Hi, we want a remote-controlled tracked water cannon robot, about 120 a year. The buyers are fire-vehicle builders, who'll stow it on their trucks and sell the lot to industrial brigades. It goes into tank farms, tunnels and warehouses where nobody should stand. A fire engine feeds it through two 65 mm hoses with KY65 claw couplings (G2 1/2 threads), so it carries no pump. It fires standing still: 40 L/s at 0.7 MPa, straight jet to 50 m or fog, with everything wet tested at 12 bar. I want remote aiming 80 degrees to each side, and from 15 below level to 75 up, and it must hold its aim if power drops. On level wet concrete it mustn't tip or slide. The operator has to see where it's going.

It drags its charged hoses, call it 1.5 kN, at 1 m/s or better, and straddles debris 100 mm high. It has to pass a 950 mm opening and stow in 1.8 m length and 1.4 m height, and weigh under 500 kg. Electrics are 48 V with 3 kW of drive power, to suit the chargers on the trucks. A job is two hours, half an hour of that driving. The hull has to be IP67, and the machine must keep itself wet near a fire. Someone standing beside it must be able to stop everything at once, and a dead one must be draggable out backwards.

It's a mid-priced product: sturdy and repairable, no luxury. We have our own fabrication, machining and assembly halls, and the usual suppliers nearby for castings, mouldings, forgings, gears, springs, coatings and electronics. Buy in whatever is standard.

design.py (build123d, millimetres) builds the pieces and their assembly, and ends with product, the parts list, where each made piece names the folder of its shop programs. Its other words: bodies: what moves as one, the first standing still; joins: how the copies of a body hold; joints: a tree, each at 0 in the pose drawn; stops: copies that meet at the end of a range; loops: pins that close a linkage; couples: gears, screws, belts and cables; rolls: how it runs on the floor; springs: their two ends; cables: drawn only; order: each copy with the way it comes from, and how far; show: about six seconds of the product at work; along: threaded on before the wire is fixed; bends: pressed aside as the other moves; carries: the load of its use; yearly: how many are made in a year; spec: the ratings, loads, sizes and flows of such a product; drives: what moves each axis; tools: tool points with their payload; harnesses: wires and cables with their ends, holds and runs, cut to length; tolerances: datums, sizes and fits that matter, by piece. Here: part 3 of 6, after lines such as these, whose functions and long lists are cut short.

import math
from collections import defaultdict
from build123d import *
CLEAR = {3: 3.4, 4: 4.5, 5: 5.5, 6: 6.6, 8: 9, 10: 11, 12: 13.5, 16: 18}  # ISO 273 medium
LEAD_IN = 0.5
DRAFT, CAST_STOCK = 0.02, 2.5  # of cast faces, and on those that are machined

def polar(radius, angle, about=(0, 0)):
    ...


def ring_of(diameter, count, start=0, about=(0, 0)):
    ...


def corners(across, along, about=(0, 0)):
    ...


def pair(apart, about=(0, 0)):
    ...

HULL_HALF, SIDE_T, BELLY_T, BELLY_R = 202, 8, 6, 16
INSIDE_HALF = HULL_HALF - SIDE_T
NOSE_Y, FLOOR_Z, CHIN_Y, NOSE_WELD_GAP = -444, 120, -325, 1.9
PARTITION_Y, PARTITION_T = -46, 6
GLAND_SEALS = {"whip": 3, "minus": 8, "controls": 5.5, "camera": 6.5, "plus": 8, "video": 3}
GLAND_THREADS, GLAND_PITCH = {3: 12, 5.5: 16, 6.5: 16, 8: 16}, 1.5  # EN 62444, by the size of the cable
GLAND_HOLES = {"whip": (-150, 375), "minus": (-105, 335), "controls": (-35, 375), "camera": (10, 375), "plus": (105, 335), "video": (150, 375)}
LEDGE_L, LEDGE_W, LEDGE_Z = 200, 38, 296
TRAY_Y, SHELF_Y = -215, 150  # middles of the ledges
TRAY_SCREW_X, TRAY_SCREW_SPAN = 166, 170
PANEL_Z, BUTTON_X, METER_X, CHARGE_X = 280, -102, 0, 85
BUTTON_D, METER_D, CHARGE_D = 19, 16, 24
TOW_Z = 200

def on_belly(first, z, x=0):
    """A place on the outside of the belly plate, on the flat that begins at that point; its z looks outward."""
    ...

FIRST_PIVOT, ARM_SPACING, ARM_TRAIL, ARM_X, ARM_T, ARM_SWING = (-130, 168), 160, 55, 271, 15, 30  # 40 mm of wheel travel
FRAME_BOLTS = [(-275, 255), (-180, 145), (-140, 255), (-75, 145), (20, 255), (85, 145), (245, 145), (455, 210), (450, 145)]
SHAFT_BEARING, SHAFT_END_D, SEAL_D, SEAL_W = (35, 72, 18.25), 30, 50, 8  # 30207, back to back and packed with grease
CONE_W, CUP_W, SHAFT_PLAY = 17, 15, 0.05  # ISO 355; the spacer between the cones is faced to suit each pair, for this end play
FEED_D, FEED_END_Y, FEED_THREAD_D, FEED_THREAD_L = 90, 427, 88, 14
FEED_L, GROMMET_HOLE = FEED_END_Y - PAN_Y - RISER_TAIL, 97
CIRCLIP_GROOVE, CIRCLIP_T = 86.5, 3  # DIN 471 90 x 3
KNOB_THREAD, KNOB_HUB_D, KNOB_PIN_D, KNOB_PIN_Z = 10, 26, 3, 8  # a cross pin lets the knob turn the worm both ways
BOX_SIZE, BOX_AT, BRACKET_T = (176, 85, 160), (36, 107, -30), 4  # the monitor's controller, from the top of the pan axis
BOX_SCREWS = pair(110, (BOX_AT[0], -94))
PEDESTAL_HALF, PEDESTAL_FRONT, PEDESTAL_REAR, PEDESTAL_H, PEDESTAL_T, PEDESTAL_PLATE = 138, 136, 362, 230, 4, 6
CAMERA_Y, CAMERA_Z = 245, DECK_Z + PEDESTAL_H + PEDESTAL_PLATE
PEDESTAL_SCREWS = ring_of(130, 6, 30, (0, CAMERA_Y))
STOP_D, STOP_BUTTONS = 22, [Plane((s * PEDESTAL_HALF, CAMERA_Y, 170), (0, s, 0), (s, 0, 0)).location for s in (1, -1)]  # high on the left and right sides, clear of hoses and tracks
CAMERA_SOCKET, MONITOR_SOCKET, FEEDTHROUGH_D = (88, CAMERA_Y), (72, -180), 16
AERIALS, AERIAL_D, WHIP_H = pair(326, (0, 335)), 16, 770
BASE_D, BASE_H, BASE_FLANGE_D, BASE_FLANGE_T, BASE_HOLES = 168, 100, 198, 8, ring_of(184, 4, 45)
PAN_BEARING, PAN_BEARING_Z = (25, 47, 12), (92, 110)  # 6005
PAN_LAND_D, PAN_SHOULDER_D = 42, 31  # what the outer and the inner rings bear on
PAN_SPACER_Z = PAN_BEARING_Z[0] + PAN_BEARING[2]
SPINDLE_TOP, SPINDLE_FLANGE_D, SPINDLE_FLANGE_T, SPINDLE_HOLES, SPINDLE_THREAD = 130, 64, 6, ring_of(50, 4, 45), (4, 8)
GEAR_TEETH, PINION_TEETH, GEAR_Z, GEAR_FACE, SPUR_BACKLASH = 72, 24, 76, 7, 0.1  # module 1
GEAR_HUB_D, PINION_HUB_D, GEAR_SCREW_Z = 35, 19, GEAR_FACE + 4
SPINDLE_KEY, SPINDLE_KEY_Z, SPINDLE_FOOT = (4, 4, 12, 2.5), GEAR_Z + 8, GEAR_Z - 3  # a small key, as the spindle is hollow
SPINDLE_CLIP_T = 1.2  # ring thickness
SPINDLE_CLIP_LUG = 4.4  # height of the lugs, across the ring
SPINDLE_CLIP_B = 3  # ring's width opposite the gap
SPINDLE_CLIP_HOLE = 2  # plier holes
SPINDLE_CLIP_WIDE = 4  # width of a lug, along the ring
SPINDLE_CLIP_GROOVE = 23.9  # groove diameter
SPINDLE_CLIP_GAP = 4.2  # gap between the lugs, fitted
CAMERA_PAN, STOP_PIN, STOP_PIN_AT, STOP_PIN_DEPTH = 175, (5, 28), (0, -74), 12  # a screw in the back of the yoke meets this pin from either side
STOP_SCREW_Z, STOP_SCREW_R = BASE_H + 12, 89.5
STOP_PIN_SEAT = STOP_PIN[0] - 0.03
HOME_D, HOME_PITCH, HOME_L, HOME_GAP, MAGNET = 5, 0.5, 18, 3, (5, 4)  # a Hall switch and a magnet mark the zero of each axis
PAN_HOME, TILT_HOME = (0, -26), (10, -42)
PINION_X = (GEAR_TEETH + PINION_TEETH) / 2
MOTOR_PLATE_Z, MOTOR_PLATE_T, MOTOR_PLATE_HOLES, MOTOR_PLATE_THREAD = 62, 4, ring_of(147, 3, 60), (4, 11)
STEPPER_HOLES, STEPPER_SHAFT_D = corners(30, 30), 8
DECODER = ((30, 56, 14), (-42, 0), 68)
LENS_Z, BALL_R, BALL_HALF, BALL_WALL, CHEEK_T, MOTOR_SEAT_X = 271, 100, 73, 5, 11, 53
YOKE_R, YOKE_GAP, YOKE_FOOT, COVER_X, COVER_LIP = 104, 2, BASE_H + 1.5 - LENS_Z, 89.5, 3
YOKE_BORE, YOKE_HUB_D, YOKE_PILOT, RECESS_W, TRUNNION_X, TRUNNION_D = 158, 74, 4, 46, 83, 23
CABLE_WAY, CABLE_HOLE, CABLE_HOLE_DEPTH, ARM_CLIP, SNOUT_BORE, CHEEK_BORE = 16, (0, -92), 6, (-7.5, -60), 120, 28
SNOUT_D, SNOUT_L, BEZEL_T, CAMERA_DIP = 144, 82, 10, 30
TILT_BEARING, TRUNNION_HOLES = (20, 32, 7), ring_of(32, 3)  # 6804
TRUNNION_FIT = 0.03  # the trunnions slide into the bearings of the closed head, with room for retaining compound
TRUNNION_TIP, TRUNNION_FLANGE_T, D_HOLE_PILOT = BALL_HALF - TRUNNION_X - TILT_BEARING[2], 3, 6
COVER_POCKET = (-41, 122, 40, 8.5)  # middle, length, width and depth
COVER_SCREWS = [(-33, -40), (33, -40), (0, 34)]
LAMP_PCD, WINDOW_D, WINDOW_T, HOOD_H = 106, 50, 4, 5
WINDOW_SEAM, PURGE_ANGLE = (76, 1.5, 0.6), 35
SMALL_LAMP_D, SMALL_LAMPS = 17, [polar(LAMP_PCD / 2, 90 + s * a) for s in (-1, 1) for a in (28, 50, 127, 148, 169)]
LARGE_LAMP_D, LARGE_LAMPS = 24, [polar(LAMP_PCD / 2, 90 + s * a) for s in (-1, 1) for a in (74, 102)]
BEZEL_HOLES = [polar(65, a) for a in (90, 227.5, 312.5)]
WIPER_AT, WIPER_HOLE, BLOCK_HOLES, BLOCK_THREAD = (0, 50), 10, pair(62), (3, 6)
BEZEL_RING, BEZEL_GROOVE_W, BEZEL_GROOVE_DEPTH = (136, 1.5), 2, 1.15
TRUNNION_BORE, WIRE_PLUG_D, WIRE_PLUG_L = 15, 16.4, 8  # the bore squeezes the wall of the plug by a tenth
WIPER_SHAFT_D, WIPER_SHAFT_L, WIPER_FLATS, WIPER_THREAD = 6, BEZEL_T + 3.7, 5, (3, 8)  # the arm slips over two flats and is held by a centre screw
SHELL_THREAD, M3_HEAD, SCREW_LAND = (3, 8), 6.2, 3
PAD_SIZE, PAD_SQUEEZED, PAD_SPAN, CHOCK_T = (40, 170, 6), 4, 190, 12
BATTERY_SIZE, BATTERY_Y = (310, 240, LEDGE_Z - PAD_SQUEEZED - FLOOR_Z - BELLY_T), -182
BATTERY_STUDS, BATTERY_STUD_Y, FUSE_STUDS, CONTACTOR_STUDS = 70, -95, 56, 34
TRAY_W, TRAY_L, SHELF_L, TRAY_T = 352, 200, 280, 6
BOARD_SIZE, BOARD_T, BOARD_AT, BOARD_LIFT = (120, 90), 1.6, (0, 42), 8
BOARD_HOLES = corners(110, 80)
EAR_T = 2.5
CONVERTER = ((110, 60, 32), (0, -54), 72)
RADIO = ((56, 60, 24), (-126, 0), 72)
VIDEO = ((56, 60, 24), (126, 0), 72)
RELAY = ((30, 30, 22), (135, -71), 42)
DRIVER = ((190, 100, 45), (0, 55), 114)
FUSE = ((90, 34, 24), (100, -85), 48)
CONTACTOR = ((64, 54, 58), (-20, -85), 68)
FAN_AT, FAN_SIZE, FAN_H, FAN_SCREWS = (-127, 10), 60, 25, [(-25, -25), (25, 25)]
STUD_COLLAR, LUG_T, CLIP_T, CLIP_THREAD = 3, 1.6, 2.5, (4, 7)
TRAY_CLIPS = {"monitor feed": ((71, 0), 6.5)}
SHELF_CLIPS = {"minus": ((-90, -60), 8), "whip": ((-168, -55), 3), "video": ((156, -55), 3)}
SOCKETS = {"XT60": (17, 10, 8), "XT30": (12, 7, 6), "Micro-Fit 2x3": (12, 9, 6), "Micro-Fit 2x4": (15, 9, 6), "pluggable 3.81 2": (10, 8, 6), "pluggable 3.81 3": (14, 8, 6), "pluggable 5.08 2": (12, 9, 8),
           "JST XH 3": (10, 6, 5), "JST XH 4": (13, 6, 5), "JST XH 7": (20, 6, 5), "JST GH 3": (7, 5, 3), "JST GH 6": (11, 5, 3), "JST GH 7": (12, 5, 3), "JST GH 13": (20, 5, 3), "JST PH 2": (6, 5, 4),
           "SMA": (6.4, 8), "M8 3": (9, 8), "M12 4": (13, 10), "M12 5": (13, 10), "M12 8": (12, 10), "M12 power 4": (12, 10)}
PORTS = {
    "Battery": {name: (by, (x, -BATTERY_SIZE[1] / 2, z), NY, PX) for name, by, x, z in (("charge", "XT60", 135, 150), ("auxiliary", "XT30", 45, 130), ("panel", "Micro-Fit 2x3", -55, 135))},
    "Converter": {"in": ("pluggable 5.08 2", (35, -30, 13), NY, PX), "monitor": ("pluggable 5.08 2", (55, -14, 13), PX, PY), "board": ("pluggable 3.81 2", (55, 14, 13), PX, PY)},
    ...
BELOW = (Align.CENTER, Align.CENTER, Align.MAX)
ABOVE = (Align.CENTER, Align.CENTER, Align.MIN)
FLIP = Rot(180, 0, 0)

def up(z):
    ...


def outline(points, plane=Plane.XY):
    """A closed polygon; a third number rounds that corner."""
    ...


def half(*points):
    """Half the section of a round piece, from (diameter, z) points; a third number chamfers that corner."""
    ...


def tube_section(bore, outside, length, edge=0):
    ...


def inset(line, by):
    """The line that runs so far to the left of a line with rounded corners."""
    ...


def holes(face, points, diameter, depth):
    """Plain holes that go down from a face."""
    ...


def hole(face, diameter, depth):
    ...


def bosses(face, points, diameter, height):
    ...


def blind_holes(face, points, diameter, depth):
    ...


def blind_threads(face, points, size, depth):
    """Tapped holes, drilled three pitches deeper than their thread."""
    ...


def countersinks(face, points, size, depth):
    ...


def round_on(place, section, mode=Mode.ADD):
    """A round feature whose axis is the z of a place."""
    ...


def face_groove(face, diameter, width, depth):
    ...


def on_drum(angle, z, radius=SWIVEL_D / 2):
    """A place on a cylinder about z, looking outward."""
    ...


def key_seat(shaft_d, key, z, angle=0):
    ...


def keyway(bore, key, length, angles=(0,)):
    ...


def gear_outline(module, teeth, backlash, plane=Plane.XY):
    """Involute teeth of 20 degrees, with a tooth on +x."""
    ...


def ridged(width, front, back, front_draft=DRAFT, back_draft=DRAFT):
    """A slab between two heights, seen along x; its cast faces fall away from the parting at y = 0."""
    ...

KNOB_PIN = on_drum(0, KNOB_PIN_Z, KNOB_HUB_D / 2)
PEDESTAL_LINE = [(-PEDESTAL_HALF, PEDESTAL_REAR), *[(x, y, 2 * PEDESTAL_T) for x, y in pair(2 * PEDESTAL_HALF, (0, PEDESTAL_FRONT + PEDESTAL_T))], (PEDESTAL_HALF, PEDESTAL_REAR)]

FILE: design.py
def make_pedestal_top():
    with BuildPart() as top:
        extrude(outline(PEDESTAL_LINE), PEDESTAL_PLATE)
        centre = Pos(0, CAMERA_Y, PEDESTAL_PLATE)
        hole(centre, 150, PEDESTAL_PLATE)
        holes(centre, BASE_HOLES, 6, PEDESTAL_PLATE)
    return top.part


def make_pedestal_floor():
    with BuildPart() as floor:
        extrude(outline(inset(PEDESTAL_LINE, PEDESTAL_T)), PEDESTAL_PLATE)
        holes(up(PEDESTAL_PLATE), PEDESTAL_SCREWS, CLEAR[8], PEDESTAL_PLATE)
        holes(up(PEDESTAL_PLATE), pair(2 * CAMERA_SOCKET[0], (0, CAMERA_Y)), 60, PEDESTAL_PLATE)
    return floor.part


# ======== Camera

def make_camera_base():
    seat, wide = PAN_BEARING[1:]
    low, high, ledge = PAN_BEARING_Z[0], PAN_BEARING_Z[1] + wide, MOTOR_PLATE_Z + MOTOR_PLATE_T
    with BuildPart() as base:
        revolve(half((BASE_D - 10, 0, LEAD_IN), (BASE_FLANGE_D, 0, LEAD_IN), (BASE_FLANGE_D, BASE_FLANGE_T, 1), (BASE_D, BASE_FLANGE_T), (BASE_D, BASE_H, 1.5), (62, BASE_H), (62, high, 1), (seat, high, LEAD_IN),
                     (seat, high - wide), (PAN_LAND_D, high - wide), (PAN_LAND_D, low + wide), (seat, low + wide), (seat, low, LEAD_IN), (136, low), (136, ledge), (BASE_D - 10, ledge)))
        holes(up(BASE_FLANGE_T), BASE_HOLES, CLEAR[6], BASE_FLANGE_T)
        blind_threads(up(ledge) * FLIP, MOTOR_PLATE_HOLES, *MOTOR_PLATE_THREAD)
        blind_holes(up(BASE_H), [STOP_PIN_AT], STOP_PIN_SEAT, STOP_PIN_DEPTH)
    return base.part


def make_camera_spindle():
    d, shoulder, flange = PAN_BEARING[0], PAN_BEARING_Z[1] + PAN_BEARING[2], SPINDLE_TOP - SPINDLE_FLANGE_T
    groove = GEAR_Z - SPINDLE_CLIP_T - 0.1
    with BuildPart() as spindle:
        revolve(half((16, SPINDLE_FOOT, 1), (d, SPINDLE_FOOT, LEAD_IN), (d, groove), (SPINDLE_CLIP_GROOVE, groove), (SPINDLE_CLIP_GROOVE, GEAR_Z), (d, GEAR_Z),
                     (d, shoulder), (PAN_SHOULDER_D, shoulder), (PAN_SHOULDER_D, flange), (SPINDLE_FLANGE_D, flange), (SPINDLE_FLANGE_D, SPINDLE_TOP, LEAD_IN), (16, SPINDLE_TOP, 2)))
        key_seat(d, SPINDLE_KEY, SPINDLE_KEY_Z)
        countersinks(up(flange) * FLIP, SPINDLE_HOLES, 4, SPINDLE_FLANGE_T)
    return spindle.part


def make_spindle_spacer():
    """Backs the upper inner ring as the spindle is pressed in; until then its rim centres it in the base."""
    length, bore, rim, relief = PAN_BEARING_Z[1] - PAN_SPACER_Z, PAN_BEARING[0] + 0.2, PAN_LAND_D - 1, 0.5
    with BuildPart() as spacer:
        revolve(half((bore, 0, LEAD_IN), (PAN_SHOULDER_D, 0), (PAN_SHOULDER_D, relief), (rim, relief, 0.3),
                     (rim, length - relief, 0.3), (PAN_SHOULDER_D, length - relief), (PAN_SHOULDER_D, length), (bore, length, LEAD_IN)))
    return spacer.part


def spur_blank(teeth, shaft_d, hub_d):
    length, bore, tip = PAN_BEARING_Z[0] - GEAR_Z, shaft_d + 0.02, teeth + 2
    with BuildPart() as blank:
        revolve(half((bore, 0), (tip, 0), (tip, GEAR_FACE), (hub_d, GEAR_FACE), (hub_d, length, 2), (bore, length)))
    return blank.part

def spur_gear(teeth, shaft_d, hub_d):
    with BuildPart() as gear:
        add(spur_blank(teeth, shaft_d, hub_d))
        with BuildSketch():
            Circle(teeth)
            add(gear_outline(1, teeth, SPUR_BACKLASH), mode=Mode.SUBTRACT)
        extrude(amount=GEAR_FACE, mode=Mode.SUBTRACT)
    return gear.part


def make_camera_gear():
    with BuildPart() as gear:
        add(spur_gear(GEAR_TEETH, PAN_BEARING[0], GEAR_HUB_D))
        keyway(PAN_BEARING[0], SPINDLE_KEY, PAN_BEARING_Z[0] - GEAR_Z)
        holes(up(GEAR_FACE), [PAN_HOME], MAGNET[0] + 0.1, GEAR_FACE)
    return gear.part


def make_camera_pinion():
    with BuildPart() as pinion:
        add(spur_gear(PINION_TEETH, STEPPER_SHAFT_D, PINION_HUB_D))
        hole(on_drum(0, GEAR_SCREW_Z, PINION_HUB_D / 2), 4, PINION_HUB_D / 2)
    return pinion.part


def make_camera_motor_plate():
    top = up(MOTOR_PLATE_T)
    with BuildPart() as plate:
        revolve(tube_section(30, BASE_D - 11, MOTOR_PLATE_T))
        holes(top, MOTOR_PLATE_HOLES, CLEAR[4], MOTOR_PLATE_T)
        holes(top, [(PINION_X, 0)], 14, MOTOR_PLATE_T)
        holes(top * Pos(PINION_X, 0), STEPPER_HOLES, CLEAR[3], MOTOR_PLATE_T)
        holes(top, unit_screws(DECODER), 4, MOTOR_PLATE_T)
        holes(top, [PAN_HOME], HOME_D, MOTOR_PLATE_T)
    return plate.part


def cheek(side, x):
    """A place on the camera's tilt axis, looking outward, with y up."""
    return Plane((side * x, 0, 0), (0, side, 0), (side, 0, 0)).location


def yoke_skin():
    """Half the yoke's outside; z = 0 is the tilt axis."""
    heel = (BASE_D / 2 - 1, YOKE_FOOT - 5)
    with BuildSketch(Plane.YZ) as skin:
        with BuildLine():
            Polyline((0, YOKE_R), (0, heel[1]), heel)
            TangentArc((YOKE_R, -80), heel, tangent=(0, -1))
            Line((YOKE_R, -80), (YOKE_R, 0))
            RadiusArc((0, YOKE_R), (YOKE_R, 0), YOKE_R)
        make_face()
    return skin.sketch


YOKE_HUB = SPINDLE_TOP - LENS_Z
STOP_SCREW = on_drum(90, STOP_SCREW_Z - LENS_Z, STOP_SCREW_R)


def cradle(wall=0):
    """Takes away the room in which the head tilts, and a wall round it."""
    gap = BALL_HALF + YOKE_GAP + wall
    with BuildSketch(Plane.XZ) as room:
        Circle(BALL_R + 3 + wall)
        Rectangle(2 * gap, 300, mode=Mode.INTERSECT)
        Rectangle(2 * gap, 150, align=(Align.CENTER, Align.MIN))
    extrude(room.sketch, 120, both=True, taper=-1.2, mode=Mode.SUBTRACT)
    with Locations(Rot(90 + CAMERA_DIP, 0, 0)):
        Cylinder(SNOUT_D / 2 + 2 + wall, 200, align=ABOVE, mode=Mode.SUBTRACT)  # scoop for the snout when it looks down


def yoke_hollow():
    with BuildPart() as hollow:
        revolve(half((0, YOKE_FOOT), (YOKE_BORE, YOKE_FOOT), (YOKE_BORE, -60), (YOKE_HUB_D, -60), (YOKE_HUB_D, YOKE_HUB - YOKE_PILOT), (36, YOKE_HUB - YOKE_PILOT), (36, -60), (0, -60)))
        cradle(6)
    return hollow.part


def yoke_blank(stock=0):
    with BuildPart() as blank:
        revolve(yoke_skin())
        extrude(ridged(2 * YOKE_R + 2, 2 * YOKE_R, YOKE_FOOT - stock, 0, DRAFT * bool(stock)), 200, both=True, mode=Mode.INTERSECT)
        extrude(Rot(0, 90, 0) * ridged(2 * YOKE_R + 2, COVER_X + stock, -COVER_X - stock, *[DRAFT * bool(stock)] * 2), 200, both=True, mode=Mode.INTERSECT)
        cradle()
    return blank.part


def make_camera_yoke():
    seat = up(YOKE_HUB) * FLIP
    with BuildPart() as yoke:
        add(yoke_blank())
        add(yoke_hollow(), mode=Mode.SUBTRACT)
        hole(up(YOKE_HUB), SPINDLE_FLANGE_D + 0.1, YOKE_PILOT)
        blind_threads(seat, SPINDLE_HOLES, *SPINDLE_THREAD)
        with BuildSketch(Plane.XY.offset(YOKE_HUB - YOKE_PILOT)):
            SlotCenterPoint((-YOKE_HUB_D / 4, 0), (0, 0), CABLE_WAY)
        extrude(amount=YOKE_PILOT + CABLE_WAY, mode=Mode.SUBTRACT)
        for side in (-1, 1):
            with BuildSketch(Plane(cheek(side, COVER_X))):
                SlotCenterPoint((0, CABLE_HOLE[1] / 2), (0, 0), RECESS_W)
            extrude(amount=TRUNNION_X - COVER_X, mode=Mode.SUBTRACT)
            floor, wall = cheek(side, TRUNNION_X), TRUNNION_X - BALL_HALF
            hole(floor, TRUNNION_D + 0.1, wall)
            holes(floor, TRUNNION_HOLES, 3, wall)
            holes(floor, [ARM_CLIP], 4, wall)
            holes(floor, [CABLE_HOLE], CABLE_WAY, CABLE_HOLE_DEPTH)
            blind_threads(cheek(side, COVER_X), COVER_SCREWS, *SHELL_THREAD)
        holes(cheek(-1, TRUNNION_X), [TILT_HOME], MAGNET[0] + 0.1, TRUNNION_X - BALL_HALF)
        hole(STOP_SCREW * up(3), 8, 15)
    return yoke.part


def cover_blank(stock=0):
    with BuildPart() as blank:
        revolve(yoke_skin())
        split(bisect_by=Plane.YZ.offset(COVER_X + COVER_LIP))
        extrude(blank.faces().filter_by(Plane.YZ)[0], COVER_LIP + stock)
    return blank.part


def make_yoke_cover():
    middle, length, width, depth = COVER_POCKET
    with BuildPart() as cover:
        add(cover_blank())
        with BuildSketch(Plane(cheek(1, COVER_X) * Pos(0, middle))) as pocket:
            SlotOverall(length, width, rotation=90)
        extrude(pocket.sketch, depth, mode=Mode.SUBTRACT)
        holes(cheek(1, YOKE_R), COVER_SCREWS, CLEAR[3], YOKE_R - COVER_X)
        holes(cheek(1, YOKE_R), COVER_SCREWS, M3_HEAD, YOKE_R - COVER_X - SCREW_LAND)
    return cover.part


SNOUT = Rot(90, 0, 0) * up(SNOUT_L)  # the bezel's seat: z along the line of sight, y up
PURGE_SCREW = Rot(PURGE_ANGLE, 0, 0) * up(BALL_R)  # the head is leak-tested and filled with dry gas here


def head_hollow():
    inner = BALL_HALF - CHEEK_T
    with BuildPart() as room:
        Sphere(BALL_R - BALL_WALL, rotation=(90, 0, 90))
        with Locations((0, 100 - SNOUT_L + 10)):
            Box(2 * inner, 200, 300, mode=Mode.INTERSECT)
        bosses(SNOUT * up(-10), [(0, 0)], SNOUT_BORE, 10)
        holes(cheek(1, inner), STEPPER_HOLES, 13, inner - MOTOR_SEAT_X)
    return room.part


def head_blank(stock=0):
    with BuildPart() as blank:
        Sphere(BALL_R, rotation=(90, 0, 90))
        bosses(Rot(90, 0, 0), [(0, 0)], SNOUT_D, BALL_R)
        Box(2 * BALL_HALF, 300, 300, mode=Mode.INTERSECT)
        extrude(SNOUT * Rot(0, 0, 90) * ridged(2 * BALL_HALF + 2, stock, -300, DRAFT * bool(stock)), 200, both=True, mode=Mode.INTERSECT)
    return blank.part


def make_camera_head():
    with BuildPart() as head:
        add(head_blank())
        add(head_hollow(), mode=Mode.SUBTRACT)
        blind_threads(SNOUT, BEZEL_HOLES, *SHELL_THREAD)
        face_groove(SNOUT, sum(BEZEL_RING), BEZEL_GROOVE_W, BEZEL_GROOVE_DEPTH)
        for side in (-1, 1):
            hole(cheek(side, BALL_HALF), TILT_BEARING[1], TILT_BEARING[2])
            hole(cheek(side, BALL_HALF), CHEEK_BORE, CHEEK_T + 0.5)
        holes(cheek(1, BALL_HALF), STEPPER_HOLES, CLEAR[3], BALL_HALF - MOTOR_SEAT_X)
        holes(cheek(1, BALL_HALF), STEPPER_HOLES, M3_HEAD, BALL_HALF - MOTOR_SEAT_X - SCREW_LAND)
        holes(cheek(-1, BALL_HALF), [TILT_HOME], HOME_D, CHEEK_T + 0.5)
        hole(PURGE_SCREW, 3, BALL_WALL + 1)
    return head.part


def bezel_blank():
    with BuildPart() as blank:
        revolve(half((WINDOW_D - 8, 0), (SNOUT_D, 0), (SNOUT_D, BEZEL_T + HOOD_H, 1), (SNOUT_D - 5, BEZEL_T + HOOD_H), (SNOUT_D - 5, BEZEL_T),
                     (WINDOW_D + 2, BEZEL_T), (WINDOW_D + 2, BEZEL_T - WINDOW_T), (WINDOW_D - 8, BEZEL_T - WINDOW_T)))
    return blank.part


def make_camera_bezel():
    face = up(BEZEL_T)
    with BuildPart() as bezel:
        add(bezel_blank())
        holes(face, SMALL_LAMPS, SMALL_LAMP_D, BEZEL_T)
        holes(face, LARGE_LAMPS, LARGE_LAMP_D, BEZEL_T)
        holes(face, BEZEL_HOLES, CLEAR[3], BEZEL_T)
        holes(face, BEZEL_HOLES, M3_HEAD, BEZEL_T - SCREW_LAND)
        holes(face, [WIPER_AT], WIPER_HOLE, BEZEL_T)
        face_groove(face, *WINDOW_SEAM)
        blind_threads(FLIP, BLOCK_HOLES, *BLOCK_THREAD)
    return bezel.part


def trunnion_blank(bore):
    journal, shoulder = TILT_BEARING[0] - TRUNNION_FIT, BALL_HALF - TRUNNION_X
    with BuildPart() as blank:
        revolve(half((bore, TRUNNION_TIP), (journal, TRUNNION_TIP, LEAD_IN), (journal, shoulder), (TRUNNION_D, shoulder, LEAD_IN), (TRUNNION_D, 0), (42, 0), (42, TRUNNION_FLANGE_T, LEAD_IN), (bore, TRUNNION_FLANGE_T)))
    return blank.part


def make_cable_trunnion():
    with BuildPart() as trunnion:
        add(trunnion_blank(TRUNNION_BORE))
        holes(up(TRUNNION_FLANGE_T), TRUNNION_HOLES, CLEAR[3], TRUNNION_FLANGE_T)
    return trunnion.part


D_HOLE = [polar(STEPPER_SHAFT_D / 2 + 0.04, 41 + 278 * k / 24) for k in range(25)]  # for an 8 mm shaft with a flat


def make_drive_trunnion():
    with BuildPart() as trunnion:
        add(trunnion_blank(D_HOLE_PILOT))
        holes(up(TRUNNION_FLANGE_T), TRUNNION_HOLES, CLEAR[3], TRUNNION_FLANGE_T)
        extrude(outline(D_HOLE), 30, both=True, mode=Mode.SUBTRACT)
    return trunnion.part


# ======== Plates for the electrics

def unit_screws(unit):
    (x, y), span = unit[1:]
    return [(x, y - span / 2), (x, y + span / 2)]


def plate_screws(units, clips):
    return [p for unit in units for p in unit_screws(unit)] + [spot for spot, _ in clips.values()]


TRAY_HOLES, SHELF_HOLES = plate_screws((CONVERTER, RELAY, RADIO, VIDEO), TRAY_CLIPS), plate_screws((DRIVER, FUSE, CONTACTOR), SHELF_CLIPS)


def carrier_plate(length, screws):
    with BuildPart() as plate:
        with BuildSketch():
            RectangleRounded(TRAY_W, length, 6)
        extrude(amount=TRAY_T)
        holes(up(TRAY_T), corners(2 * TRAY_SCREW_X, TRAY_SCREW_SPAN), CLEAR[6], TRAY_T)
        holes(up(TRAY_T), screws, 4, TRAY_T)
    return plate.part


def make_control_tray():
    with BuildPart() as tray:
        add(carrier_plate(TRAY_L, TRAY_HOLES))
        holes(Pos(*BOARD_AT, TRAY_T), BOARD_HOLES, 3, TRAY_T)
    return tray.part


def make_power_shelf():
    with BuildPart() as shelf:
        add(carrier_plate(SHELF_L, SHELF_HOLES))
        hole(Pos(*FAN_AT, TRAY_T), FAN_SIZE - 4, TRAY_T)
        holes(Pos(*FAN_AT, TRAY_T), FAN_SCREWS, 4, TRAY_T)
    return shelf.part


def make_control_board():
    with BuildPart() as board:
        Box(*BOARD_SIZE, BOARD_T, align=ABOVE)
        holes(up(BOARD_T), BOARD_HOLES, 3.2, BOARD_T)
    return board.part


# ======== Standard parts

CAP_HEAD = {3: (5.5, 2.5), 4: (7, 3), 5: (8.5, 4), 6: (10, 5), 8: (13, 6), 10: (16, 8), 12: (18, 10)}  # ISO 4762: head, key
HEXAGON = {8: (13, 5.3, 6.8), 12: (18, 7.5, 10.8), 16: (24, 10, 14.8)}  # ISO 4017 and 4032: flats, head, nut
WASHERS = {"Washer M3": (3.2, 7, 0.5), "Washer M10": (10.5, 20, 2), "Washer M12": (13, 24, 2.5), "Washer M16": (17, 30, 3), "Bonded seal M8": (8.7, 14, 1),
           "Thick washer M8": (8.4, 23, 4), "Wide washer M12": (13, 37, 3), "Thick washer M10": (10.5, 25, 4), "Spring washer M16": (16.2, 27.4, 3.5)}  # bore, outside, thickness


def hexagon(flats, start, height, mode=Mode.ADD):
    extrude(outline(ring_of(flats / math.cos(math.pi / 6), 6), Plane.XY.offset(start)), height, mode=mode)


def shank(size, length):
    return (0, -length), (size, -length, 0.6), (size, 0)


def make_cap_screw(size, length):
    head, key = CAP_HEAD[size]
    with BuildPart() as screw:
        revolve(half(*shank(size, length), (head, 0), (head, size, size / 10), (0, size)))
        hexagon(key, 0.45 * size, size, Mode.SUBTRACT)
    return screw.part


def make_button_screw(size, length):
    head, high = {4: (7.6, 2.2), 6: (10.5, 3.3)}[size]
    with BuildPart() as screw:
        revolve(half(*shank(size, length), (head, 0), (head, 0.15 * high), (0.9 * head, 0.4 * high), (0.68 * head, 0.76 * high), (0.46 * head, high), (0, high)))
        hexagon(0.63 * size, 0.4 * high, high, Mode.SUBTRACT)
    return screw.part


def make_sunk_screw(size, length):
    with BuildPart() as screw:
        revolve(half((0, -length), (size, -length, 0.6), (size, -0.62 * size), (2.24 * size, 0), (0, 0)))
        hexagon(0.65 * size, -0.44 * size, size, Mode.SUBTRACT)
    return screw.part


def make_set_screw(size, length):
    with BuildPart() as screw:
        revolve(half(*shank(size, length), (0, 0)))
        hexagon(size / 2, -size / 2, size, Mode.SUBTRACT)
    return screw.part


def make_bolt(size, length):
    with BuildPart() as bolt:
        revolve(half(*shank(size, length), (0, 0)))
        hexagon(HEXAGON[size][0], 0, HEXAGON[size][1])
    return bolt.part


def make_flange_bolt(length):
    with BuildPart() as bolt:
        revolve(half(*shank(12, length), (26.6, 0), (26.6, 1.8), (19, 3.4), (0, 3.4)))
        hexagon(16, 3, 8.5)
    return bolt.part


def make_nut(size, flats, height):
    with BuildPart() as nut:
        hexagon(flats, 0, height)
        hole(up(height), size, height)
    return nut.part


def make_cap_nut(size, flats):
    """DIN 1587."""
    crown = 0.475 * flats
    with BuildPart() as nut:
        hexagon(flats, 0, 0.8 * size)
        revolve(outline([(0, 0), (crown, 0), (crown, 2 * size, crown - 0.3), (0, 2 * size)], Plane.XZ))
        hole(FLIP, size, 1.2 * size)
    return nut.part


def make_lock_nut(size):
    """ISO 7040."""
    flats, _, height = HEXAGON[size]
    with BuildPart() as nut:
        add(make_nut(size, flats, height))
        revolve(half((size, height), (flats - 1, height), (1.2 * size, 1.2 * size), (size, 1.2 * size)))
    return nut.part


def make_ring(bore, outside, width):
    with BuildPart() as ring:
        revolve(tube_section(bore, outside, width))
    return ring.part


def make_inner_ring(bore, outside, width):
    return make_ring(bore, bore + 0.32 * (outside - bore), width)


def make_outer_ring(bore, outside, width):
    return make_ring(bore + 0.32 * (outside - bore) + 0.1, outside, width)


def make_bearing_cone():
    """Its large end lies at z = 0."""
    return make_inner_ring(*SHAFT_BEARING[:2], CONE_W)


def make_bearing_cup():
    return up(SHAFT_BEARING[2] - CUP_W) * make_outer_ring(*SHAFT_BEARING[:2], CUP_W)


def make_o_ring(bore, cord):
    with BuildPart() as ring:
        Torus((bore + cord) / 2, cord / 2)
    return ring.part


def make_key(width, height, length, _):
    with BuildPart() as key:
        with BuildSketch():
            SlotOverall(length, width)
        extrude(amount=height)
    return key.part


def split_ring(bore, outside, width, gap):
    with BuildPart() as ring:
        revolve(tube_section(bore, outside, width))
        with Locations((outside / 2, 0)):
            Box(outside, gap, 3 * width, mode=Mode.SUBTRACT)
    return ring.part


def make_circlip():
    return split_ring(CIRCLIP_GROOVE, 102, CIRCLIP_T, 12)


def make_spindle_clip_ring():
    inner = SPINDLE_CLIP_GROOVE / 2  # it sits on the groove's floor
    across = SPINDLE_CLIP_GAP / 2 + SPINDLE_CLIP_WIDE / 2  # from the middle to a plier hole
    with BuildPart() as ring:
        with BuildSketch() as flat:
            with Locations((0, 0.2 * SPINDLE_CLIP_B)):
                Circle(inner + 0.8 * SPINDLE_CLIP_B)  # off centre: the ring thins towards its lugs
            with Locations((-across, -0.6 * inner), (across, -0.6 * inner)):
                Rectangle(SPINDLE_CLIP_WIDE, inner + SPINDLE_CLIP_LUG, align=(Align.CENTER, Align.MAX))
            Circle(inner + SPINDLE_CLIP_LUG, mode=Mode.INTERSECT)
            Circle(inner, mode=Mode.SUBTRACT)
            Rectangle(SPINDLE_CLIP_GAP, inner + 2 * SPINDLE_CLIP_LUG, align=(Align.CENTER, Align.MAX), mode=Mode.SUBTRACT)
            fillet(flat.vertices(), 0.15 * SPINDLE_CLIP_B)
            down = math.sqrt((inner + SPINDLE_CLIP_LUG - SPINDLE_CLIP_HOLE) ** 2 - across**2)
            with Locations((-across, -down), (across, -down)):
                Circle(SPINDLE_CLIP_HOLE / 2, mode=Mode.SUBTRACT)  # for the pliers
        extrude(amount=SPINDLE_CLIP_T)
    return ring.part


def make_spring_washer():
    return split_ring(*WASHERS["Spring washer M16"], 2)


def make_pin(d, length):
    with BuildPart() as pin:
        revolve(half((0, 0), (d, 0, 0.4), (d, length, 0.4), (0, length)))
    return pin.part


def make_grease_nipple():
    with BuildPart() as nipple:
        revolve(half(*shank(6, 5.5), (4.5, 3), (4.5, 5.5), (6.5, 7), (6.5, 8), (4, 10), (0, 10)))
        hexagon(7, 0, 3)
    return nipple.part


def make_standoff():
    with BuildPart() as standoff:
        hexagon(5.5, 0, BOARD_LIFT)
        Cylinder(1.5, TRAY_T - 0.5, align=BELOW)
        hole(up(BOARD_LIFT), 3, 6)
    return standoff.part


def make_hand_knob():
    with BuildPart() as knob:
        revolve(half((0, 0), (KNOB_HUB_D, 0), (KNOB_HUB_D, 18), (50, 20), (50, 32, 2), (0, 32)))
        holes(up(32), ring_of(56, 6), 17, 15)
        hole(FLIP, KNOB_THREAD, 18)
        hole(KNOB_PIN, KNOB_PIN_D, KNOB_HUB_D)
    return knob.part


def make_pipe_grommet():
    bore = FEED_D - 2  # stretched over the pipe
    with BuildPart() as grommet:
        revolve(half((bore, 3), (FEED_D + 16, 3, 1.5), (FEED_D + 16, 0), (GROMMET_HOLE, 0), (GROMMET_HOLE, -PEDESTAL_T), (GROMMET_HOLE + 3, -PEDESTAL_T), (bore, -PEDESTAL_T - 4)))
    return grommet.part


# ======== Bought units

def port_place(at, out, row):
    return Plane(at, row, out).location


def socket_size(by):
    return SOCKETS.get(by, (0,))


def with_sockets(piece, case):
    with BuildPart() as unit:
        add(case)
        for by, *frame in PORTS[piece].values():
            size = socket_size(by)
            with Locations(port_place(*frame)):
                if len(size) == 3:
                    Box(*size, align=ABOVE)
                elif len(size) == 2:
                    Cylinder(size[0] / 2, size[1], align=ABOVE)
    return unit.part


def panel_part(thread, depth, *head):
    """A round unit in a hole of a wall, whose outer face is z = 0."""
    with BuildPart() as unit:
        revolve(half((0, -depth), (thread, -depth), (thread, 0), *head))
    return unit.part


def make_power_button():
    return panel_part(BUTTON_D, 30, (23, 0), (23, 2.5, 1), (17, 2.5), (17, 1.5), (14, 1.5), (14, 3), (0, 3))


def make_voltmeter():
    with BuildPart() as meter:
        add(panel_part(METER_D, 30, (0, 0)))
        Box(24, 20, 3, align=ABOVE)
    return meter.part


def make_charge_socket():
    with BuildPart() as socket:
        add(panel_part(CHARGE_D, 30, (26, 0), (26, 12), (32, 12, 1), (32, 27, 2), (6, 27), (6, 30), (0, 30)))
        Box(38, 38, 3, align=ABOVE)
        bosses(up(3), corners(29, 29), 5.5, 2)
    return socket.part


def make_emergency_stop():
    return panel_part(STOP_D, 45, (30, 0), (30, 12, 2), (18, 12), (18, 20), (40, 20), (40, 32, 5), (0, 32))


def make_feedthrough():
    return panel_part(FEEDTHROUGH_D, 14, (22, 0), (22, 4), (0, 4))


def make_battery_vent():
    return panel_part(FEEDTHROUGH_D, 12, (22, 0), (22, 4), (18, 4), (18, 6), (22, 6), (22, 11, 2), (0, 11))


def make_whip():
    return panel_part(AERIAL_D, 20, (24, 0), (24, 14, 3), (15, 14), (15, 40, 2), (10, 40), (10, 235), (0, 235))


def make_whip_tip():
    with BuildPart() as tip:
        revolve(half((0, 235), (11, 235), (11, 280, 2), (4, 280), (4, 545), (7, 547), (7, 565), (3, 567), (3, WHIP_H), (0, WHIP_H)))
    return tip.part


def make_video_aerial():
    return panel_part(AERIAL_D, 20, (24, 0), (24, 14, 3), (15, 14), (13, 230, 3), (0, 230))


def make_gland(bore):
    thread = GLAND_THREADS[bore]
    with BuildPart() as gland:
        revolve(half((0, -PARTITION_T), (thread, -PARTITION_T), (thread, 0), (thread + 2, 0), (thread + 2, 20, 3), (0, 20)))
        hexagon(1.25 * thread, 0, 4)
        hexagon(1.25 * thread, 8, 8)
        hole(up(20), bore, 30)
    return gland.part


def clip_loop(d):
    return Pos(d / 2 + 6, 0, d / 2 + 1)


def make_cable_clip(d):
    """Its screw is at the origin, and the cable runs along y."""
    with BuildPart() as clip:
        with BuildSketch():
            SlotCenterPoint((d / 4 + 1, 0), (0, 0), 9)
        extrude(amount=CLIP_T)
        with Locations(clip_loop(d) * Rot(90, 0, 0)):
            Cylinder(d / 2 + 0.95, 10)
            Cylinder(d / 2, 10, mode=Mode.SUBTRACT)
        hole(up(CLIP_T), CLEAR[4], CLIP_T)
    return clip.part


def boxed(unit):
    """A case with a screw ear at each end."""
    size, _, span = unit
    with BuildPart() as case:
        Box(*size, align=ABOVE)
        fillet(case.edges().filter_by(Axis.Z), 3)
        Box(16, span + 12, EAR_T, align=ABOVE)
        holes(up(EAR_T) * Rot(0, 0, 90), pair(span), CLEAR[4], EAR_T)
    return case.part


def studs(top, apart, y=0):
    bosses(up(top), pair(apart, (0, y)), 16, STUD_COLLAR)
    bosses(up(top), pair(apart, (0, y)), 8, 14)


def make_battery():
    with BuildPart() as battery:
        Box(*BATTERY_SIZE, align=ABOVE)
        fillet(battery.edges().filter_by(Axis.Z), 8)
        studs(BATTERY_SIZE[2], BATTERY_STUDS, BATTERY_STUD_Y - BATTERY_Y)
    return battery.part


def make_battery_pad():
    with BuildPart() as pad:
        Box(*PAD_SIZE, align=ABOVE)
    return pad.part


def finned(unit, count):
    wide, long, high = unit[0]
    with BuildPart() as case:
        add(boxed(unit))
        with Locations(up(high)), GridLocations((wide - 10) / count, 0, count, 1):
            Box((wide - 10) / count - 3, long, 8, align=BELOW, mode=Mode.SUBTRACT)
    return case.part


def make_fuse():
    with BuildPart() as holder:
        add(boxed(FUSE))
        studs(FUSE[0][2], FUSE_STUDS)
    return holder.part


def make_contactor():
    with BuildPart() as contactor:
        add(boxed(CONTACTOR))
        studs(CONTACTOR[0][2], CONTACTOR_STUDS)
    return contactor.part


def make_fan():
    with BuildPart() as fan:
        Box(FAN_SIZE, FAN_SIZE, FAN_H, align=ABOVE)
        hole(up(FAN_H), FAN_SIZE - 3, FAN_H)
        Cylinder(13, FAN_H, align=ABOVE)
        with PolarLocations(20.5, 4):
            Box(18, 3, 3, align=ABOVE)
        holes(up(FAN_H), FAN_SCREWS, CLEAR[4], FAN_H)
    return fan.part


def make_monitor_controller():
    """Its mounting face is y = 0."""
    with BuildPart() as box:
        Box(*BOX_SIZE, align=(Align.CENTER, Align.MIN, Align.CENTER))
        fillet(box.edges().filter_by(Axis.Y), 10)
        holes(Pos(-BOX_AT[0], 0, -BOX_AT[2]) * Rot(90, 0, 0), BOX_SCREWS, 6, 12)
        bosses(Pos(0, BOX_SIZE[1]) * Rot(-90, 0, 0), corners(BOX_SIZE[0] - 22, BOX_SIZE[2] - 22), 9, 2)
    return box.part


def make_stepper():
    with BuildPart() as unit:
        Box(40, 40, 28, align=BELOW)
        bosses(Pos(0, 20, -14) * Rot(-90, 0, 0), [(0, 0)], 26, 27)
        hole(Pos(), 8.1, 20)
        holes(Pos(), STEPPER_HOLES, 3, 7)
    return unit.part


def make_stepper_shaft():
    with BuildPart() as shaft:
        revolve(half((0, -19.9), (8, -19.9), (8, 21, LEAD_IN), (0, 21)))
        with Locations((4, 0, 2)):
            Box(2, 8, 20, align=ABOVE, mode=Mode.SUBTRACT)
    return shaft.part


def make_home_sensor():
    """Its face is at z = 0."""
    with BuildPart() as sensor:
        Cylinder(HOME_D / 2, HOME_L, align=ABOVE)
        hexagon(7, HOME_L - 4, 4)
    return sensor.part


def make_zoom_block():
    with BuildPart() as block:
        Box(48, 54, 90, align=BELOW)
        Box(70, 12, 2, align=BELOW)
        hole(Pos(), 38, 3)
        holes(Pos(), BLOCK_HOLES, CLEAR[3], 2)
    return block.part


def make_lamp_ring():
    with BuildPart() as ring:
        round_on(up(-2), tube_section(78, 118, 2))
        with Locations((0, 50)):
            Box(26, 40, 10, mode=Mode.SUBTRACT)
        for lamps, d in ((SMALL_LAMPS, SMALL_LAMP_D), (LARGE_LAMPS, LARGE_LAMP_D)):
            bosses(Pos(), lamps, d - 0.2, BEZEL_T)
            holes(up(BEZEL_T), lamps, 0.4 * d, 3)
    return ring.part


def make_window():
    with BuildPart() as pane:
        Cylinder(WINDOW_D / 2, WINDOW_T, align=ABOVE)
    return pane.part


def make_wiper_motor():
    with BuildPart() as motor:
        Box(14, 12, 28, align=BELOW)
        Cylinder(4.95, BEZEL_T, align=ABOVE)
        hole(up(BEZEL_T), WIPER_SHAFT_D + 0.1, BEZEL_T)
    return motor.part


def wiper_seat(play=0):
    with BuildSketch() as seat:
        Circle((WIPER_SHAFT_D + play) / 2)
        Rectangle(WIPER_FLATS + play, 2 * WIPER_SHAFT_D, mode=Mode.INTERSECT)
    return seat.sketch


def make_wiper_shaft():
    with BuildPart() as shaft:
        Cylinder(WIPER_SHAFT_D / 2, BEZEL_T + 1, align=ABOVE)
        extrude(wiper_seat(), WIPER_SHAFT_L)
        hole(up(WIPER_SHAFT_L), *WIPER_THREAD)
    return shaft.part


def make_wiper():
    with BuildPart() as wiper:
        with BuildSketch(Plane.XY.offset(1)):
            with BuildLine():
                ThreePointArc((3, 0), (19, -40), (2, -80))
                Line((2, -80), (-2, -78))
                ThreePointArc((-2, -78), (15, -40), (-3, 0))
                Line((-3, 0), (3, 0))
            make_face()
            Circle(6)
        extrude(amount=3)
        extrude(wiper_seat(0.04), 4, mode=Mode.SUBTRACT)
    return wiper.part


def make_wiper_blade():
    """Its lip is pressed 0.2 against the glass."""
    with BuildPart() as blade:
        with BuildSketch(Plane.XY.offset(1)):
            SlotArc(Edge.make_three_point_arc((14, -22), (17, -40), (3, -76)), 1.2)
        extrude(amount=-1.2)
    return blade.part


# ======== Where each copy sits, on which body, and how it goes in

PLACES, BODIES, GLANDS, CLIPS = defaultdict(list), defaultdict(list, hull=[]), {}, {}
ORDER, JOINS, JOINTS, LOOPS, COUPLES, SPRINGS, STOPS, DRIVES, BENDS, WHEELS = ([] for _ in range(10))
SIDE_VIEW = Plane.YZ.location
UP, DOWN = [0, 0, 1], [0, 0, -1]


def point(place, *local):
    return [round(v, 3) for v in (place * Pos(*local)).position]


def way(place, local=(0, 0, 1)):
    return [round(v, 6) for v in (place * Pos(*local)).position - place.position]


def copy_of(piece, place, body):
    PLACES[piece].append(place)
    BODIES[body].append(f"{piece}-{len(PLACES[piece])}")
    return BODIES[body][-1]


def put(steps, piece, places, body="hull", travel=60, side=None, **how):
    """Copies of a piece, which come in along their own z unless another side is named."""
    several = places if isinstance(places, list) else [places]
    names = [copy_of(piece, place, body) for place in several]
    steps.append({"put": names, **(how if "path" in how or "in_place" in how else {"from": side or way(several[0]), "travel": travel, **how})})
    return names if isinstance(places, list) else names[0]


def put_round(steps, piece, face, points, body="hull", lift=21):
    """Screws under an overhang, which come in from the side of their flange."""
    for x, y in points:
        outward = way(face, tuple(Vector(x, y).normalized() * 70))
        put(steps, piece, face * Pos(x, y), body, path=[way(face, (0, 0, lift)), outward])


def put_on_washers(steps, screw, washer, places, body="hull"):
    put(steps, washer, places, body)
    put(steps, screw, [place * up(WASHERS[washer][2]) for place in places], body, 80)


def put_unit(steps, parts, side, travel, **how):
    """The fixed and the moving part of a bought unit, as (piece, place, body)."""
    names = [copy_of(*part) for part in parts]
    steps.append({"put": names, **(how or {"from": side, "travel": travel})})
    return names


def put_group(steps, name, inner, side, travel):
    steps += [{"group": name, "steps": inner}, {"put": ["@" + name], "from": side, "travel": travel}]


def put_bearing(steps, kind, place, inner_body, outer_body, side, travel=60):
    return put_unit(steps, [(kind + " inner ring", place, inner_body), (kind + " outer ring", place, outer_body)], side, travel)


def join(how, first, *others):
    JOINS.extend([other, first, how] for other in others)


def seat_bearings(bearings, shaft, housing):
    for inner, outer in bearings:
        join("press", shaft, inner)
        join("press", housing, outer)


def joint(name, on, place, axis=None, kind="hinge", **more):
    JOINTS.append({"name": name, "type": kind, "on": on, "moves": name, "at": point(place), "axis": axis or way(place), **more})


def put_clip(steps, name, d, place, body="hull", screw="Screw M4x8"):
    CLIPS[name] = put(steps, f"Cable clip {d} mm", place, body), d
    put(steps, screw, place * up(CLIP_T), body)


def put_in_panel(steps, piece, nut, place, wall):
    put(steps, piece, place)
    put(steps, nut, place * up(-wall) * FLIP, travel=130)


BATTERY_SEAT = Pos(0, BATTERY_Y, FLOOR_Z + BELLY_T)

def fit_hull():
    belly = put(ORDER, "Belly plate", Pos())
    sides = []
    for s, x, hand in ((1, INSIDE_HALF, "left"), (-1, -HULL_HALF, "right")):
        steps, inside = [], [Plane((s * INSIDE_HALF, *p), (0, 0, 1), (-s, 0, 0)).location for p in FRAME_BOLTS]
        sides.append(put(steps, "Side plate", Pos(x, 0, 0) * SIDE_VIEW))
        join("weld", sides[-1], *put(steps, "Cap nut M12", inside))  # all round, so that no bolt hole opens into the hull
        put_group(ORDER, hand + " side", steps, [s, 0, 0], 60)
    wall = Pos(0, PARTITION_Y + PARTITION_T) * Rot(90, 0, 0)
    partition = put(ORDER, "Partition", wall, side=UP, travel=350)
    join("weld", belly, *sides, partition, put(ORDER, "Tow eye", on_belly(2, TOW_Z) * Rot(90, 0, 0) * up(-ARM_T / 2), side=way(on_belly(2, TOW_Z))))
    join("weld", partition, *sides)
    join("weld", belly, *put(ORDER, "Battery chock", [BATTERY_SEAT, BATTERY_SEAT * Rot(0, 0, 180)], travel=350))  # along their outer edges only
    for s, side in zip((1, -1), sides):
        join("weld", side, *put(ORDER, "Ledge", [Pos(s * TRAY_SCREW_X, y, LEDGE_Z - SIDE_T) * Rot(0, 0, 90 - 90 * s) for y in (TRAY_Y, SHELF_Y)], travel=200))
    join("weld", put(ORDER, "Rim", Pos()), *sides, belly, partition)
    for name, spot in GLAND_HOLES.items():
        GLANDS[name] = put(ORDER, f"Gland {GLAND_SEALS[name]} mm", wall * Pos(*spot) * FLIP)
    put_in_panel(ORDER, "Power button", "Panel nut M19", on_belly(0, PANEL_Z, BUTTON_X), BELLY_T)
    put_in_panel(ORDER, "Voltmeter", "Panel nut M16", on_belly(0, PANEL_Z, METER_X), BELLY_T)
    put_in_panel(ORDER, "Charge socket", "Panel nut M24", on_belly(0, PANEL_Z, CHARGE_X), BELLY_T)
